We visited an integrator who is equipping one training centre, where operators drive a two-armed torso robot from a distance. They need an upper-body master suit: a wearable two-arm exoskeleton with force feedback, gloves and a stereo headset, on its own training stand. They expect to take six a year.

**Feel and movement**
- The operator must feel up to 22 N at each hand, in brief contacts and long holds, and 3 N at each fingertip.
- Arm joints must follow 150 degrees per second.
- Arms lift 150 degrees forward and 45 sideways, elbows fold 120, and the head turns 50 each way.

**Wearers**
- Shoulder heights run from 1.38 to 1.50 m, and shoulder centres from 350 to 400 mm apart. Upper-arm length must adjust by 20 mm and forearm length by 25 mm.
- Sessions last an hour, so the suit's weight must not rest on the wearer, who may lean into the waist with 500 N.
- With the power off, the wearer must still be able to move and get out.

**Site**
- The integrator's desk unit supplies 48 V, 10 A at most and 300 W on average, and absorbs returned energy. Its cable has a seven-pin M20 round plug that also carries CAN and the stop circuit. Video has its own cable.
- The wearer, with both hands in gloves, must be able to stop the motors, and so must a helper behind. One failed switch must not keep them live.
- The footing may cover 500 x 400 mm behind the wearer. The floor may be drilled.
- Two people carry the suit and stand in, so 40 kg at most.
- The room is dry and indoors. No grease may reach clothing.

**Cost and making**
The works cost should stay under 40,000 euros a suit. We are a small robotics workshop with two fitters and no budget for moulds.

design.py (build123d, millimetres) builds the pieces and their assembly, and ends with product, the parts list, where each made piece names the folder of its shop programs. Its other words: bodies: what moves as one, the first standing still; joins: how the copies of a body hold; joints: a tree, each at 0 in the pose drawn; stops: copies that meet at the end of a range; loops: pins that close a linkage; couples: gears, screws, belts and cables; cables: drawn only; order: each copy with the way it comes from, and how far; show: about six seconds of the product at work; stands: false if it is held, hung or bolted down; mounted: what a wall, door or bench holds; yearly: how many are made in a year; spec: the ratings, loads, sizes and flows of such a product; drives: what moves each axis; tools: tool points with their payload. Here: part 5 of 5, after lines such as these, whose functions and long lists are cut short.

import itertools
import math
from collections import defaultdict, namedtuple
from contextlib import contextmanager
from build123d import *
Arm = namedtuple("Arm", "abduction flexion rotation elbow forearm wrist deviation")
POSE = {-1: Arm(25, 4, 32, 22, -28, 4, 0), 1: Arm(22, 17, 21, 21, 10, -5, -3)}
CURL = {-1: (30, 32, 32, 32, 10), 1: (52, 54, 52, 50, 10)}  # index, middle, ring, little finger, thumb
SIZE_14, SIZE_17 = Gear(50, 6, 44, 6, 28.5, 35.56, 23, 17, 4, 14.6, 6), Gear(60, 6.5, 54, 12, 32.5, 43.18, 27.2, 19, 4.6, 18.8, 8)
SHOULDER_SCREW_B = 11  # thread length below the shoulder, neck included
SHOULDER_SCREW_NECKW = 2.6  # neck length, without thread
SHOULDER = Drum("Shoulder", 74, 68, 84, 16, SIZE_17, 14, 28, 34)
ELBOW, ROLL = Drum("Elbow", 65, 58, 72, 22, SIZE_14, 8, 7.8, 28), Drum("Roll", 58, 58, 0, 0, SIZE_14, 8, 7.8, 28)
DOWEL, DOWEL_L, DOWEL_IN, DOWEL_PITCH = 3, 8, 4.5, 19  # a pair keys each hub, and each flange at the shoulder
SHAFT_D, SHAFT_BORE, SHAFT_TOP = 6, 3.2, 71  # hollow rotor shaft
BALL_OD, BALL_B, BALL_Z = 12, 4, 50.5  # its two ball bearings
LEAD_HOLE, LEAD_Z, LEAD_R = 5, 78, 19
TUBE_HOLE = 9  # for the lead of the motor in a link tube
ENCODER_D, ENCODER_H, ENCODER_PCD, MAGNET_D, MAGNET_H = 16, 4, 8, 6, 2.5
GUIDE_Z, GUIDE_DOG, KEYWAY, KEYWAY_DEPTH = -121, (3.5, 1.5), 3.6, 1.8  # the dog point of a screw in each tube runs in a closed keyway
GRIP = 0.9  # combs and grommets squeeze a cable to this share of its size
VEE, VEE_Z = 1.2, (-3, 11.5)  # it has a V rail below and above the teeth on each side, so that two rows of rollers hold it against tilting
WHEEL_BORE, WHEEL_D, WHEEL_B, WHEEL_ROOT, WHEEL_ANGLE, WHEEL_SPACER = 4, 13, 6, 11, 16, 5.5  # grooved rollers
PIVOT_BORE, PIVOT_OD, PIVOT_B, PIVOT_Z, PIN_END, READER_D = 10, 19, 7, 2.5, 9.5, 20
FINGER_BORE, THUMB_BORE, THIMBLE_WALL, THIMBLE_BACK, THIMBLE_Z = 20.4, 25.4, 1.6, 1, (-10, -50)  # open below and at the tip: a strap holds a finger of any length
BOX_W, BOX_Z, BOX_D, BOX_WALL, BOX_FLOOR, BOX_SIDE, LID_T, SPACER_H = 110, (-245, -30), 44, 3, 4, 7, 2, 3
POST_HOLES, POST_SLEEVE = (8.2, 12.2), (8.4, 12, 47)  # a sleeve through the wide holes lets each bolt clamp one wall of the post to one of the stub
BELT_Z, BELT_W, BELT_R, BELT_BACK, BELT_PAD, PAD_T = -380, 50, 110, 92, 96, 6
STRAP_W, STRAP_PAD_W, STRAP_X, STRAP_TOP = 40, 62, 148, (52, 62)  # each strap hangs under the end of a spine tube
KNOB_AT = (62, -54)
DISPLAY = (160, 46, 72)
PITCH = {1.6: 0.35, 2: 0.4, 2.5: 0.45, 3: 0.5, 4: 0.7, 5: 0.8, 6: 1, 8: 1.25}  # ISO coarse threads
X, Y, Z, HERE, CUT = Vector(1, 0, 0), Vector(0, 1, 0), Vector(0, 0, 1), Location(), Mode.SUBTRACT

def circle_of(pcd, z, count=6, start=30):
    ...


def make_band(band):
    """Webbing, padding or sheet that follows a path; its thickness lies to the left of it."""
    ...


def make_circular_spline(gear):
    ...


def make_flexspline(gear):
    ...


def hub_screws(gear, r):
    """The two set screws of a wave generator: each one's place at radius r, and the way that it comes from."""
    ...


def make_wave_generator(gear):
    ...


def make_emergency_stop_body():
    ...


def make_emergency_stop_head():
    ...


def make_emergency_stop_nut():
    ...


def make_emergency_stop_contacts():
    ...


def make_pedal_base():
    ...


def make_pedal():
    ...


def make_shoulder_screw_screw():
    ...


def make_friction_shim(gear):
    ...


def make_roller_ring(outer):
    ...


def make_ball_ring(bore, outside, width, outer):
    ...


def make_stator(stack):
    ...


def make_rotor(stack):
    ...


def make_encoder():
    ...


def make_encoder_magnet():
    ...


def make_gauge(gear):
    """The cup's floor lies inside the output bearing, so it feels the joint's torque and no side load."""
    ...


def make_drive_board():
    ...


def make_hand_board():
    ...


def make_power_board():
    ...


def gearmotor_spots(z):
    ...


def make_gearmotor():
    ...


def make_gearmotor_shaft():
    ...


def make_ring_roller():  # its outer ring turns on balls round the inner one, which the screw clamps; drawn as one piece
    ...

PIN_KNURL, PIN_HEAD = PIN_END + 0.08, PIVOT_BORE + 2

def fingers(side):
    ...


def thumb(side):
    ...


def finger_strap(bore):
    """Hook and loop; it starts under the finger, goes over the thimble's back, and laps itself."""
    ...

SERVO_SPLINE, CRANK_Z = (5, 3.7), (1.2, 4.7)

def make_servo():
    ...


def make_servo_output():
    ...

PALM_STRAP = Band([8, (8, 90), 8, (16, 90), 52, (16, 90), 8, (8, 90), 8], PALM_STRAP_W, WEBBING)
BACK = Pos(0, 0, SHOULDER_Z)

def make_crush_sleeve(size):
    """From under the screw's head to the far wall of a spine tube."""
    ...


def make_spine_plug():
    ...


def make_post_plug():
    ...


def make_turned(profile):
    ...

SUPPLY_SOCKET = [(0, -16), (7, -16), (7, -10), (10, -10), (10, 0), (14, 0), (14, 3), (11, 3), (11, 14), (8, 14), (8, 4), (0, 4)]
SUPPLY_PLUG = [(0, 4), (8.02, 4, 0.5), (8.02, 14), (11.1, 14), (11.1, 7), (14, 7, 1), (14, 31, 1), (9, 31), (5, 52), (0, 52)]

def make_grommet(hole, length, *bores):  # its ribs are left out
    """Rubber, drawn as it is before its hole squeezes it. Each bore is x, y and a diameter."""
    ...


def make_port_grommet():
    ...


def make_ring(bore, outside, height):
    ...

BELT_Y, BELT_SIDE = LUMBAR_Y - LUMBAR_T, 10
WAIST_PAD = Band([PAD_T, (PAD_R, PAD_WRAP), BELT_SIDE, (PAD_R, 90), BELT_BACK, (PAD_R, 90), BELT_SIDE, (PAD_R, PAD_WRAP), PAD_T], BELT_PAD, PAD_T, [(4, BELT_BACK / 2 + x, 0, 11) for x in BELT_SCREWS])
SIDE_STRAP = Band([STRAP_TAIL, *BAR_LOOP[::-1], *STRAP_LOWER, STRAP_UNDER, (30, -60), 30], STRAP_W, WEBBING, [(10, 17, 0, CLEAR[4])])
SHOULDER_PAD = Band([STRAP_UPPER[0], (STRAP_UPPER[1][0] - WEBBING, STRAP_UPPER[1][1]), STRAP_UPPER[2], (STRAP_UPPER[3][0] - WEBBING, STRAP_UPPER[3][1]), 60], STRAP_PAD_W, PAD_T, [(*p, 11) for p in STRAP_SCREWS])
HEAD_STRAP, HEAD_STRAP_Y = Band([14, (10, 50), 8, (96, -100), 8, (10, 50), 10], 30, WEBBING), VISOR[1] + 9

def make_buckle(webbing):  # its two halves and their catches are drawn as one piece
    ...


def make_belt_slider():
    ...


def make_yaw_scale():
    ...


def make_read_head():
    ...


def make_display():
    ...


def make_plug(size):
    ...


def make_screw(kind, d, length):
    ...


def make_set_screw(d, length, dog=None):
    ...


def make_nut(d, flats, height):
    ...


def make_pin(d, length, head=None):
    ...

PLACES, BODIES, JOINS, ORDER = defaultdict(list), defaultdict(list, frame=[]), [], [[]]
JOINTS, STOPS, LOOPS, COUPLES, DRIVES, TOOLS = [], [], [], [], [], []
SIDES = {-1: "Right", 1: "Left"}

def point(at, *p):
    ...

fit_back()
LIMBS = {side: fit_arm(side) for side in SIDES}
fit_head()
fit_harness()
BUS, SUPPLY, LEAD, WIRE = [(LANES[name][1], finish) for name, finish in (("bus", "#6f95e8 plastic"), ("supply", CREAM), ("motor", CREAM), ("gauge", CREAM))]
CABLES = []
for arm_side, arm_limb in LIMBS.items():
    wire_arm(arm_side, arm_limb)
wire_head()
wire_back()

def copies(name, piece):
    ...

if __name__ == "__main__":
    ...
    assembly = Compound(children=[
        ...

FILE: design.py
        *copies("Side strap", make_band(SIDE_STRAP)),  # Side strap
        *copies("Head strap", make_band(HEAD_STRAP)),  # Head strap
        *copies("Palm strap", make_band(PALM_STRAP)),  # Palm strap
        *copies("Finger strap", make_band(finger_strap(FINGER_BORE))),  # Finger strap
        *copies("Thumb strap", make_band(finger_strap(THUMB_BORE))),  # Thumb strap
        *copies("Waist pad", make_band(WAIST_PAD)),  # Waist pad
        *copies("Shoulder pad", make_band(SHOULDER_PAD)),  # Shoulder pad
        *copies("Drive board", make_drive_board()),  # Drive board
        *copies("Hand board", make_hand_board()),  # Hand board
        *copies("Power board", make_power_board()),  # Power board
        *copies("Crossed roller outer ring", make_roller_ring(True)),  # Crossed roller outer ring
        *copies("Crossed roller inner ring", make_roller_ring(False)),  # Crossed roller inner ring
        *copies("Circular spline", make_circular_spline(SIZE_14)),  # Circular spline
        *copies("Shoulder circular spline", make_circular_spline(SIZE_17)),  # Shoulder circular spline
        *copies("Flexspline", make_flexspline(SIZE_14)),  # Flexspline
        *copies("Shoulder flexspline", make_flexspline(SIZE_17)),  # Shoulder flexspline
        *copies("Wave generator", make_wave_generator(SIZE_14)),  # Wave generator
        *copies("Shoulder wave generator", make_wave_generator(SIZE_17)),  # Shoulder wave generator
        *copies("Motor stator", make_stator(ELBOW.stack)),  # Motor stator
        *copies("Shoulder motor stator", make_stator(SHOULDER.stack)),  # Shoulder motor stator
        *copies("Motor rotor", make_rotor(ELBOW.stack)),  # Motor rotor
        *copies("Shoulder motor rotor", make_rotor(SHOULDER.stack)),  # Shoulder motor rotor
        *copies("Rotor bearing outer ring", make_ball_ring(SHAFT_D, BALL_OD, BALL_B, True)),  # Rotor bearing outer ring
        *copies("Rotor bearing inner ring", make_ball_ring(SHAFT_D, BALL_OD, BALL_B, False)),  # Rotor bearing inner ring
        *copies("Pivot bearing outer ring", make_ball_ring(PIVOT_BORE, PIVOT_OD, PIVOT_B, True)),  # Pivot bearing outer ring
        *copies("Pivot bearing inner ring", make_ball_ring(PIVOT_BORE, PIVOT_OD, PIVOT_B, False)),  # Pivot bearing inner ring
        *copies("Absolute encoder", make_encoder()),  # Absolute encoder
        *copies("Pivot encoder", make_turned([(0, 0), (READER_D / 2, 0), (READER_D / 2, ENCODER_H), (0, ENCODER_H)])),  # Pivot encoder
        *copies("Yaw scale", make_yaw_scale()),  # Yaw scale
        *copies("Yaw read head", make_read_head()),  # Yaw read head
        *copies("Pivot spacer", make_ring(PIVOT_BORE + 0.1, PIN_HEAD + 1, PIVOT_Z)),  # Pivot spacer
        *copies("Friction shim", make_friction_shim(SIZE_14)),  # Friction shim
        *copies("Shoulder friction shim", make_friction_shim(SIZE_17)),  # Shoulder friction shim
        *copies("Dowel 3x8", make_pin(DOWEL, DOWEL_L)),  # Dowel 3x8
        *copies("Encoder magnet", make_encoder_magnet()),  # Encoder magnet
        *copies("Torque gauge", make_gauge(SIZE_14)),  # Torque gauge
        *copies("Shoulder torque gauge", make_gauge(SIZE_17)),  # Shoulder torque gauge
        *copies("Forearm gear motor", make_gearmotor()),  # Forearm gear motor
        *copies("Forearm gear motor shaft", make_gearmotor_shaft()),  # Forearm gear motor shaft
        *copies("Ring roller", make_ring_roller()),  # Ring roller
        *copies("Roller spacer", make_ring(WHEEL_BORE + 0.1, WHEEL_SPACER, VEE_Z[1] - VEE_Z[0] - WHEEL_B)),  # Roller spacer
        *copies("Finger servo", make_servo()),  # Finger servo
        *copies("Finger servo output", make_servo_output()),  # Finger servo output
        *copies("Display unit", make_display()),  # Display unit
        *copies("Video plug", make_plug(14)),  # Video plug
        *copies("Sensor plug", make_plug(6)),  # Sensor plug
        *copies("Visor knob", make_screw("Knob", 4, 16)),  # Visor knob
        *copies("Stop button body", make_emergency_stop_body()),  # Stop button body
        *copies("Stop button head", make_emergency_stop_head()),  # Stop button head
        *copies("Stop button nut", make_emergency_stop_nut()),  # Stop button nut
        *copies("Stop button contacts", make_emergency_stop_contacts()),  # Stop button contacts
        *copies("Stop pedal base", make_pedal_base()),  # Stop pedal base
        *copies("Stop pedal", make_pedal()),  # Stop pedal
        *copies("Supply socket", make_turned(SUPPLY_SOCKET)),  # Supply socket
        *copies("Supply socket nut", make_ring(20, 26, 4)),  # Supply socket nut
        *copies("Supply plug", make_turned(SUPPLY_PLUG)),  # Supply plug
        *copies("Post plug", make_post_plug()),  # Post plug
        *copies("Belt buckle", make_buckle(BELT_W)),  # Belt buckle
        *copies("Strap buckle", make_buckle(STRAP_W)),  # Strap buckle
        *copies("Belt slider", make_belt_slider()),  # Belt slider
        *copies("Board spacer", make_ring(2.7, 5, SPACER_H)),  # Board spacer
        *copies("Shoulder screw", make_shoulder_screw_screw()),  # Shoulder screw
        *copies("Set screw M3x4", make_set_screw(3, 4)),  # Set screw M3x4
        *copies("Set screw M3x3", make_set_screw(3, 3)),  # Set screw M3x3
        *copies("Guide screw M5x6", make_set_screw(5, 6, GUIDE_DOG)),  # Guide screw M5x6
        *copies("Thin nut M4", make_nut(4, 7, 2.2)),  # Thin nut M4
        *copies("Thin nut M6", make_nut(6, 10, 3)),  # Thin nut M6
        *copies("Nut M8", make_nut(8, 13, 6.8)),  # Nut M8
        *copies("Washer M4", make_ring(4.3, 9, 0.8)),  # Washer M4
        *copies("Thick washer M6", make_ring(6.4, 17, 3)),  # Thick washer M6
        *copies("Large washer M3", make_ring(3.2, 9, 0.8)),  # Large washer M3
        *copies("Headed pin 2x8", make_pin(2, 8, (3.5, 0.6))),  # Headed pin 2x8
        *copies("Knurled pin 2x10", make_pin(2, 10)),  # Knurled pin 2x10
        *copies("Knurled pin 3x26", make_pin(3, 26)),  # Knurled pin 3x26
        *copies("Lead grommet", make_grommet(LEAD_HOLE, 5, (0, 0, GRIP * LEAD[0]))),  # Lead grommet
        *copies("Long lead grommet", make_grommet(LEAD_HOLE, 10, (0, 0, GRIP * LEAD[0]))),  # Long lead grommet
        *copies("Tube grommet", make_grommet(TUBE_HOLE, 2, (0, 0, 6))),  # Tube grommet
        *copies("Port grommet", make_port_grommet()),  # Port grommet
        *copies("Spine plug", make_spine_plug()),  # Spine plug
        *copies("Crush sleeve M4", make_crush_sleeve(4)),  # Crush sleeve M4
        *copies("Crush sleeve M5", make_crush_sleeve(5)),  # Crush sleeve M5
        *copies("Post sleeve", make_ring(*POST_SLEEVE)),  # Post sleeve
        *copies("Button screw M2.5x8", make_screw("Button screw", 2.5, 8)),  # Button screw M2.5x8
        *copies("Button screw M3x6", make_screw("Button screw", 3, 6)),  # Button screw M3x6
        *copies("Button screw M3x8", make_screw("Button screw", 3, 8)),  # Button screw M3x8
        *copies("Button screw M3x10", make_screw("Button screw", 3, 10)),  # Button screw M3x10
        *copies("Button screw M3x20", make_screw("Button screw", 3, 20)),  # Button screw M3x20
        *copies("Button screw M4x6", make_screw("Button screw", 4, 6)),  # Button screw M4x6
        *copies("Button screw M4x16", make_screw("Button screw", 4, 16)),  # Button screw M4x16
        *copies("Button screw M4x25", make_screw("Button screw", 4, 25)),  # Button screw M4x25
        *copies("Button screw M4x30", make_screw("Button screw", 4, 30)),  # Button screw M4x30
        *copies("Button screw M5x12", make_screw("Button screw", 5, 12)),  # Button screw M5x12
        *copies("Cap screw M1.6x4", make_screw("Cap screw", 1.6, 4)),  # Cap screw M1.6x4
        *copies("Cap screw M2x4", make_screw("Cap screw", 2, 4)),  # Cap screw M2x4
        *copies("Cap screw M2x6", make_screw("Cap screw", 2, 6)),  # Cap screw M2x6
        *copies("Cap screw M2x10", make_screw("Cap screw", 2, 10)),  # Cap screw M2x10
        *copies("Cap screw M2.5x8", make_screw("Cap screw", 2.5, 8)),  # Cap screw M2.5x8
        *copies("Cap screw M3x12", make_screw("Cap screw", 3, 12)),  # Cap screw M3x12
        *copies("Cap screw M3x16", make_screw("Cap screw", 3, 16)),  # Cap screw M3x16
        *copies("Cap screw M3x20", make_screw("Cap screw", 3, 20)),  # Cap screw M3x20
        *copies("Cap screw M4x10", make_screw("Cap screw", 4, 10)),  # Cap screw M4x10
        *copies("Cap screw M4x12", make_screw("Cap screw", 4, 12)),  # Cap screw M4x12
        *copies("Cap screw M4x16", make_screw("Cap screw", 4, 16)),  # Cap screw M4x16
        *copies("Cap screw M4x25", make_screw("Cap screw", 4, 25)),  # Cap screw M4x25
        *copies("Cap screw M5x14", make_screw("Cap screw", 5, 14)),  # Cap screw M5x14
        *copies("Cap screw M5x45", make_screw("Cap screw", 5, 45)),  # Cap screw M5x45
        *copies("Cap screw M6x25", make_screw("Cap screw", 6, 25)),  # Cap screw M6x25
        *copies("Cap screw M8x20", make_screw("Cap screw", 8, 20)),  # Cap screw M8x20
        *copies("Cap screw M8x60", make_screw("Cap screw", 8, 60)),  # Cap screw M8x60

        *copies("Tapping screw 2.2x6.5", make_screw("Tapping screw", 2.2, 6.5)),  # Tapping screw 2.2x6.5
        *copies("Tapping screw 2.9x9.5", make_screw("Tapping screw", 2.9, 9.5)),  # Tapping screw 2.9x9.5
    ])


def made(material, finish, *names):
    return {name: {"folder": name.lower().replace(" ", "_"), "material": material, "finish": finish} for name in names}


def bought(name, material, finish, grams, **words):
    return {"bought": name, "material": material, "finish": finish, "grams": grams, **words}


def thread(d, start, end, male=False):
    return {"male": male, "d": d, "pitch": PITCH.get(d, 1), "from": list(start), "to": list(end)}


def hub_threads(gear):
    return [thread(3, spot, spot + way * (gear.hub - gear.shaft) / 2) for spot, way in hub_screws(gear, gear.shaft / 2)]


def pose(arm, curl, head=(0, 0, 0, 0, 0, 0)):
    """Every joint's value for the same angles on both arms, measured from the hanging arm; head: pitch, roll, lift, turn, nod and yaw."""
    values = {joint["name"]: 0 for joint in JOINTS if "range" in joint}
    for side, who in SIDES.items():
        names = ["abduction", "flexion", "arm rotation", "elbow", "forearm rotation", "wrist flexion", "wrist deviation", *[finger.name for finger in (*fingers(side), thumb(side)[0])]]
        values |= {f"{who.lower()} {name}": angle - drawn for name, angle, drawn in zip(names, (*arm, *[curl] * 5), (*POSE[side], *CURL[side]))}
    return values | dict(zip(("neck pitch", "neck roll", "head lift", "strut turn", "head nod", "head yaw"), head))


product = {
    "name": "Upper body teleoperation exoskeleton with force feedback, on its training stand",
    "yearly": 6,
    "pieces": {
        **made("aluminium 7075-T6", "aluminium", "Shoulder eye", "Shoulder gear housing", "Shoulder cap", "Elbow eye", "Elbow gear housing", "Elbow cap", "Roll flange", "Roll gear housing",
               "Roll cap", "Shoulder motor housing", "Slim motor housing", "Roll motor housing", "Abduction clamp ring", "Flexion clamp ring", "Elbow clamp ring", "Roll clamp ring", "Output hub",
               "Shoulder output hub", "Rotor hub", "Shoulder beam", "Link tube", "Forearm sleeve", "Ring carriage", "Wrist yoke", "Right shoulder block", "Left shoulder block"),
        **made("aluminium 7075-T6", "grey hard anodised aluminium", "Toothed arc"),
        **made("aluminium 6061-T6", "aluminium", "Back plate", "Back housing", "Stand bracket", "Right shoulder carrier", "Left shoulder carrier"),
        **made("aluminium 6061-T6", "grey anodised aluminium", "Spine tube"),
        **made("aluminium 5052-H32", "aluminium", "Back lid", "Lumbar plate", "Ring plate"),
        **made("stainless steel 303", "stainless steel", "Rotor shaft", "Shoulder rotor shaft", "Encoder rod", "Shoulder encoder rod", "Pivot pin", "Glove axle", "Pinion"),
        **made("stainless steel 304", "stainless steel", "Cup washer", "Shoulder cup washer"),
        **made("mild steel S235", "#ececec paint", "Base plate", "Post", "Post stub", "Post lug"),
        **made("PA12", "#f3f3ef paint", "Shoulder drum cover", "Elbow drum cover", "Right upper rear cover", "Right hand plate", "Right hand shell", "Right thumb base", "Right neck housing",
               "Right neck lid", "Left upper rear cover", "Left hand plate", "Left hand shell", "Left thumb base", "Left neck housing", "Left neck lid", "Forearm rear cover",
               "Upper arm cradle", "Forearm cradle", "Front cover", "Cable clip", "Ring shell", "Neck bow", "Head knuckle", "Nod cover", "Head carriage", "Visor", "Headband", "Band clip"),
        **made("PA12", "#eeeee8 plastic", "Thimble", "Thumb thimble", "Finger crank", "Finger link", "Strut slider", "Strut barrel"),
        **made("PA12", "#a4a6a6 plastic", "Wrist bracket", "Spine saddle"),
        **made("fabric", "black fabric", "Upper arm strap", "Forearm strap", "Waist belt", "Shoulder strap", "Side strap", "Head strap"),
        **made("fabric", "white fabric", "Palm strap", "Finger strap", "Thumb strap"),
        **made("fabric", "#45474c fabric", "Waist pad", "Shoulder pad"),
        **made("FR4", "green", "Drive board", "Hand board", "Power board"),
        "Crossed roller outer ring": bought("crossed roller bearing 25 x 41 x 8, split outer ring, sealed, 3.83 kN", "bearing steel", "ground steel", 29),
        "Crossed roller inner ring": bought("crossed roller bearing 25 x 41 x 8, split outer ring, sealed, 3.83 kN", "bearing steel", "ground steel", 21),
        "Circular spline": bought("strain wave reducer, cup component set 14, 100 to 1, 7.8 N m", "cast iron", "grey steel", 45),
        "Flexspline": bought("strain wave reducer, cup component set 14, 100 to 1, 7.8 N m", "alloy steel", "bright steel", 18),
        "Wave generator": bought("strain wave reducer, cup component set 14, 100 to 1, 7.8 N m", "bearing steel", "bright steel", 27, threads=hub_threads(SIZE_14)),
        "Shoulder circular spline": bought("strain wave reducer, high-torque cup component set 17, 100 to 1, 31 N m", "cast iron", "grey steel", 75),
        "Shoulder flexspline": bought("strain wave reducer, high-torque cup component set 17, 100 to 1, 31 N m", "alloy steel", "bright steel", 30),
        "Shoulder wave generator": bought("strain wave reducer, high-torque cup component set 17, 100 to 1, 31 N m", "bearing steel", "bright steel", 45, threads=hub_threads(SIZE_17)),
        "Shoulder motor stator": bought("frameless torque motor 50 x 14, bore 26, 48 V, 4.4 A, 0.42 N m, Hall sensors", "laminated silicon steel and copper", "copper", 114),
        "Shoulder motor rotor": bought("frameless torque motor 50 x 14, bore 26, 48 V, 4.4 A, 0.42 N m, Hall sensors", "steel ring with neodymium magnets", "nickel", 48.8),
        "Motor stator": bought("frameless torque motor 50 x 8, bore 26, 48 V, 3.4 A, 0.25 N m, Hall sensors", "laminated silicon steel and copper", "copper", 84.5),
        "Motor rotor": bought("frameless torque motor 50 x 8, bore 26, 48 V, 3.4 A, 0.25 N m, Hall sensors", "steel ring with neodymium magnets", "nickel", 32.5),
        "Rotor bearing outer ring": bought("ball bearing MR126-2Z, 6 x 12 x 4", "bearing steel", "steel", 1.1),
        "Rotor bearing inner ring": bought("ball bearing MR126-2Z, 6 x 12 x 4", "bearing steel", "steel", 0.6),
        "Pivot bearing outer ring": bought("double-row ball bearing 3800-2Z, 10 x 19 x 7", "bearing steel", "steel", 5.2),
        "Pivot bearing inner ring": bought("double-row ball bearing 3800-2Z, 10 x 19 x 7", "bearing steel", "steel", 2.8),
        "Absolute encoder": bought("on-axis magnetic encoder 16 x 4, absolute, 14 bit, SPI, 3.3 V", "aluminium, potted", "#e8e8e4 paint", 2, threads=[thread(1.6, p, Vector(p) - Z * 3.5) for p in circle_of(ENCODER_PCD, ENCODER_H, 3)]),
        "Pivot encoder": bought("on-axis magnetic encoder 20 x 4, absolute, 14 bit, SPI, 3.3 V", "aluminium, potted", "#e8e8e4 paint", 3),
        "Yaw scale": bought("absolute magnetic scale tape 10 x 1.3, self-adhesive, with cover strip, 305 long", "ferrite rubber on steel foil", "#e8e8e4 paint", 15),
        "Yaw read head": bought("read head for magnetic scale tape 14 x 10 x 5, absolute, SPI, 3.3 V", "aluminium, potted", "#e8e8e4 paint", 2),
        "Pivot spacer": bought("ground spacer ring 10.1 x 13 x 2.5", "steel", "steel", 1),
        "Friction shim": bought("diamond-coated friction shim for a size 14 flexspline, 23 x 11 x 0.2", "steel", "nickel", 0.4),
        "Shoulder friction shim": bought("diamond-coated friction shim for a size 17 flexspline, 27.2 x 11 x 0.2", "steel", "nickel", 0.6),
        "Dowel 3x8": bought("hardened dowel pin 3 m6 x 8, steel, ISO 8734", "hardened steel, 60 HRC", "ground steel", 0.44),
        "Encoder magnet": bought("ring magnet 6 x 2.5 x 2.5, magnetised across", "neodymium", "nickel", 0.4),
        "Torque gauge": bought("torque sensor for a size 14 flexspline, ring of strain gauges on foil with amplifier, 3.3 V", "polyimide", "#b5772a plastic", 0.3),
        "Shoulder torque gauge": bought("torque sensor for a size 17 flexspline, ring of strain gauges on foil with amplifier, 3.3 V", "polyimide", "#b5772a plastic", 0.4),
        "Forearm gear motor": bought("planetary gear motor 36 mm, brushless, 48 V, 300 rpm, 0.6 N m, 19 to 1, encoder", "steel", "steel", 340, threads=[thread(3, p, Vector(p) + Z * 7.5) for p in gearmotor_spots(0)]),
        "Forearm gear motor shaft": bought("planetary gear motor 36 mm, brushless, 48 V, 300 rpm, 0.6 N m, 19 to 1, encoder", "steel", "bright steel", 13),
        "Ring roller": bought("V-groove guide roller with ball bearing, 4 x 13 x 6", "bearing steel", "steel", 4.2),
        "Roller spacer": bought("ground spacer sleeve 4.1 x 5.5 x 8.5", "steel", "steel", 0.7),
        "Finger servo": bought("micro bus servo 23 x 12 x 22, metal gears, magnetic encoder, one-wire serial bus, reports angle and current, torque mode, 7.4 V, 0.36 N m", "aluminium", "#c0241e paint", 16),
        "Finger servo output": bought("micro bus servo 23 x 12 x 22, metal gears, magnetic encoder, one-wire serial bus, reports angle and current, torque mode, 7.4 V, 0.36 N m", "steel", "steel", 1.2, threads=[thread(2, (0, 0, SERVO_SPLINE[1]), (0, 0, -3))]),
        "Display unit": bought("stereo display unit with lenses, microphone and inertial sensor, 5 V 4 W", "ABS", "black plastic", 210, threads=[thread(4, (x * DISPLAY[0] / 2, *KNOB_AT), (x * (DISPLAY[0] / 2 - 9), *KNOB_AT)) for x in SIDES]),
        "Video plug": bought("video cable plug", "PVC", "#1f55c8 plastic", 8),
        "Sensor plug": bought("sensor cable plug", "PVC", "black plastic", 3),
        "Visor knob": bought("knurled thumb screw M4 x 16", "aluminium", "aluminium", 3.5, threads=[thread(4, (0, 0, 0), (0, 0, -16), True)]),
        "Stop button body": bought("emergency stop button 16 mm, 30 mm head, twist release, 2 NC", "PA6", "black plastic", 5, threads=[thread(16, (0, 0, -9.5), (0, 0, -0.5), True)]),
        "Stop button head": bought("emergency stop button 16 mm, 30 mm head, twist release, 2 NC", "PA6", "red plastic", 6),
        "Stop button nut": bought("emergency stop button 16 mm, 30 mm head, twist release, 2 NC", "PA6", "grey plastic", 1.5, threads=[thread(16, (0, 0, -5.9), (0, 0, -2))]),
        "Stop button contacts": bought("emergency stop button 16 mm, 30 mm head, twist release, 2 NC", "PA6", "grey plastic", 5),
        "Stop pedal base": bought("safety foot switch, momentary, 10 A 250 V, 100 x 160, 2 NC, positively opening", "ABS", "black plastic", 290),
        "Stop pedal": bought("safety foot switch, momentary, 10 A 250 V, 100 x 160, 2 NC, positively opening", "ABS", "grey plastic", 60),
        "Supply socket": bought("circular panel connector M20, 7 pins, 60 V, 15 A", "aluminium", "nickel", 16, threads=[thread(20, (0, 0, 0), (0, 0, -10), True)]),
        "Supply socket nut": bought("panel nut M20 x 1", "brass", "nickel", 6, threads=[thread(20, (0, 0, 0), (0, 0, 4))]),
        "Supply plug": bought("circular cable plug, keyed, 7 pins, 60 V, 15 A", "aluminium", "#3b3d3a paint", 38),
        "Post plug": bought("tube plug 50 x 50", "LDPE", "white plastic", 9),
        "Belt buckle": bought("quick-release buckle for 50 mm webbing", "steel", "zinc steel", 110),
        "Strap buckle": bought("quick-release buckle for 40 mm webbing", "aluminium", "aluminium", 32),
        "Belt slider": bought("three-bar slider for 50 mm webbing", "steel", "zinc steel", 20),
        "Board spacer": bought("spacer sleeve 2.7 x 5 x 3", "PA6", "white plastic", 0.1),
        "Shoulder screw": bought("shoulder screw 8 x 12, M6, ISO 7379, 12.9", "alloy steel 12.9", "blackened steel", 11.9, threads=[thread(6, (0, 0, -SHOULDER_SCREW_NECKW), (0, 0, -SHOULDER_SCREW_B), True)]),
        "Set screw M3x3": {"bought": "ISO4026 M3x3"},
        "Set screw M3x4": {"bought": "ISO4026 M3x4"},
        "Guide screw M5x6": bought("set screw with dog point M5 x 6, ISO 4028, 45H", "alloy steel", "blackened steel", 0.6, threads=[thread(5, (0, 0, 0), (0, 0, GUIDE_DOG[1] - 6), True)]),
        "Thin nut M4": {"bought": "ISO4035 M4"},
        "Thin nut M6": {"bought": "ISO4035 M6"},
        "Nut M8": {"bought": "ISO4032 M8"},
        "Washer M4": {"bought": "ISO7089 M4"},
        "Thick washer M6": bought("thick washer DIN 7349 M6, 17 x 3", "steel", "zinc steel", 4.6),
        "Large washer M3": bought("large or penny washer ISO7093 M3, 9 x 0.8, zinc steel", "steel", "zinc steel", 0.35),
        "Headed pin 2x8": bought("knurled pin 2 x 8 with flat head 3.5 x 0.6, for plastics, smooth where it bears", "stainless steel", "stainless steel", 0.2),
        "Knurled pin 2x10": bought("knurled pin 2 x 10 for plastics, smooth where it bears", "stainless steel", "stainless steel", 0.2),
        "Knurled pin 3x26": bought("knurled pin 3 x 26 for plastics, smooth where it bears", "stainless steel", "stainless steel", 1.5),
        "Lead grommet": bought("rubber sleeve grommet 5 x 3.6 x 5, ribbed", "rubber EPDM", "black rubber", 0.1),
        "Long lead grommet": bought("rubber sleeve grommet 5 x 3.6 x 10, ribbed", "rubber EPDM", "black rubber", 0.2),
        "Tube grommet": bought("rubber grommet 9 x 6, 1.5 mm panel", "rubber EPDM", "black rubber", 0.2),
        "Port grommet": bought("rubber split grommet 20 x 7 that clamps four cables", "rubber EPDM", "black rubber", 2.4),
        "Spine plug": bought("tube plug 22 x 3", "LDPE", "black plastic", 1.7),
        "Crush sleeve M4": bought("spacer sleeve 4.2 x 6 x 17.4", "steel", "zinc steel", 2),
        "Crush sleeve M5": bought("spacer sleeve 5.2 x 7 x 18.2", "steel", "zinc steel", 2.5),
        "Post sleeve": bought("spacer sleeve 8.4 x 12 x 47", "steel", "zinc steel", 21),
        "Button screw M2.5x8": {"bought": "ISO7380 M2.5x8"},
        "Button screw M3x6": {"bought": "ISO7380 M3x6"},
        "Button screw M3x8": {"bought": "ISO7380 M3x8"},
        "Button screw M3x10": {"bought": "ISO7380 M3x10"},
        "Button screw M3x20": {"bought": "ISO7380 M3x20"},
        "Button screw M4x6": {"bought": "ISO7380 M4x6"},
        "Button screw M4x16": {"bought": "ISO7380 M4x16"},
        "Button screw M4x25": {"bought": "ISO7380 M4x25"},
        "Button screw M4x30": {"bought": "ISO7380 M4x30"},
        "Button screw M5x12": {"bought": "ISO7380 M5x12"},
        "Cap screw M1.6x4": {"bought": "ISO4762 M1.6x4"},
        "Cap screw M2x4": {"bought": "ISO4762 M2x4"},
        "Cap screw M2x6": {"bought": "ISO4762 M2x6"},
        "Cap screw M2x10": {"bought": "ISO4762 M2x10"},
        "Cap screw M2.5x8": {"bought": "ISO4762 M2.5x8"},
        "Cap screw M3x12": {"bought": "ISO4762 M3x12"},
        "Cap screw M3x16": {"bought": "ISO4762 M3x16"},
        "Cap screw M3x20": {"bought": "ISO4762 M3x20"},
        "Cap screw M4x10": {"bought": "ISO4762 M4x10"},
        "Cap screw M4x12": {"bought": "ISO4762 M4x12"},
        "Cap screw M4x16": {"bought": "ISO4762 M4x16"},
        "Cap screw M4x25": {"bought": "ISO4762 M4x25"},
        "Cap screw M5x14": {"bought": "ISO4762 M5x14"},
        "Cap screw M5x45": {"bought": "ISO4762 M5x45"},
        "Cap screw M6x25": {"bought": "ISO4762 M6x25"},
        "Cap screw M8x20": {"bought": "ISO4762 M8x20"},
        "Cap screw M8x60": {"bought": "ISO4762 M8x60"},
        "Tapping screw 2.2x6.5": {"bought": "TAPPING 2.2x6.5"},
        "Tapping screw 2.9x9.5": {"bought": "TAPPING 2.9x9.5"},
    },
    "bodies": BODIES,
    "joins": JOINS,
    "joints": JOINTS,
    "stops": STOPS,
    "loops": LOOPS,
    "couples": COUPLES,
    "drives": DRIVES,
    "tools": TOOLS,
    # Rails. 48 V, 10 A from the desk unit, which also sinks what the motors feed back, through the supply socket and the power board's fuse
    #   The power board makes its own 8 V and 3.3 V from it, and stays on.
    #   Stop loop, 48 V, fused 0.25 A: both contacts of the stop button, then through the socket to both contacts of the pedal at the wearer's heel and the desk unit's button.
    #     It feeds the coils of two relays, and holds the electronic switch on. When it opens, each of the two cuts the motors by itself, and they stay off until the desk unit restarts them.
    #   Motor rails, 48 V: behind the switch and both contacts of one relay a side; fused 4 A to each arm and 3 A to each abduction board. Each drive board makes its own 8 V and 3.3 V.
    #     Once cut, a sinking arm feeds its boards from its motors, and they short the phases to slow it.
    #   Glove, 48 V, fused 0.75 A on the lower forearm board; the hand board makes 7.4 V, 3 A. The cream cable is the supply, the blue one CAN.
    # Abduction motors, encoders and gauges: drive boards 1 and 2 in the back housing; leads through its side ports.
    # Flexion and arm rotation, with their gauges: the two boards under each upper cover; leads through its combs, and through tray and tube.
    # Elbow, with its gauge, and forearm rotation, whose torque is read from the motor's current: the two boards under each forearm cover, likewise.
    # Each motor lead also carries the Hall and encoder wires; their branch to the board's sensor plug is left out
    # Five servos, which report angle and current on their one-wire bus, and two wrist encoders: the hand board, by the glove cable.
    # Five head encoders and the headset's sensor: one chain to the power board. Display: video cable from the desk unit. No brakes, no fans.
    "cables": CABLES,
    "order": ORDER[0],
    "show": [
        {"move": pose(Arm(44, 8, 5, 50, 20, -10, 0), 10), "seconds": 0.8},
        {"move": pose(Arm(46, 26, -10, 55, 45, -25, 0), -10, (15, 0, 0, 0, 0, 0)), "seconds": 1.0},
        {"move": pose(Arm(46, 26, -10, 55, 45, 15, -15), 65, (7, 7, -1, -2, 0, 22)), "seconds": 0.7},
        {"move": pose(Arm(42, 12, -20, 115, -55, 10, 10), 65, (-10, 1, -6, -5, -2, 55)), "seconds": 1.3},
        {"move": pose(Arm(45, -15, -60, 80, 60, -20, 0), 65, (-10, -1, -4, 4, -2, -45)), "seconds": 1.3},
        {"move": pose(Arm(36, 0, 0, 35, 0, 0, 0), 5, (-5, 0, 0, 0, -12, 0)), "seconds": 0.8},
        {"move": {joint["name"]: 0 for joint in JOINTS if "range" in joint}, "seconds": 0.6},
    ],
    "stands": False,
    "mounted": ["Base plate-1"],  # on four floor anchors, which are left out
    "spec": {"grams": 13300 + 16200, "volts": 48, "watts": 300,
             "loads": [{"on": "Lumbar plate-1", "newtons": 500, "way": [0, -1, 0], "at": point(BACK, 0, BELT_Y, BELT_Z)}]},  # the wearer leans into the belt
}
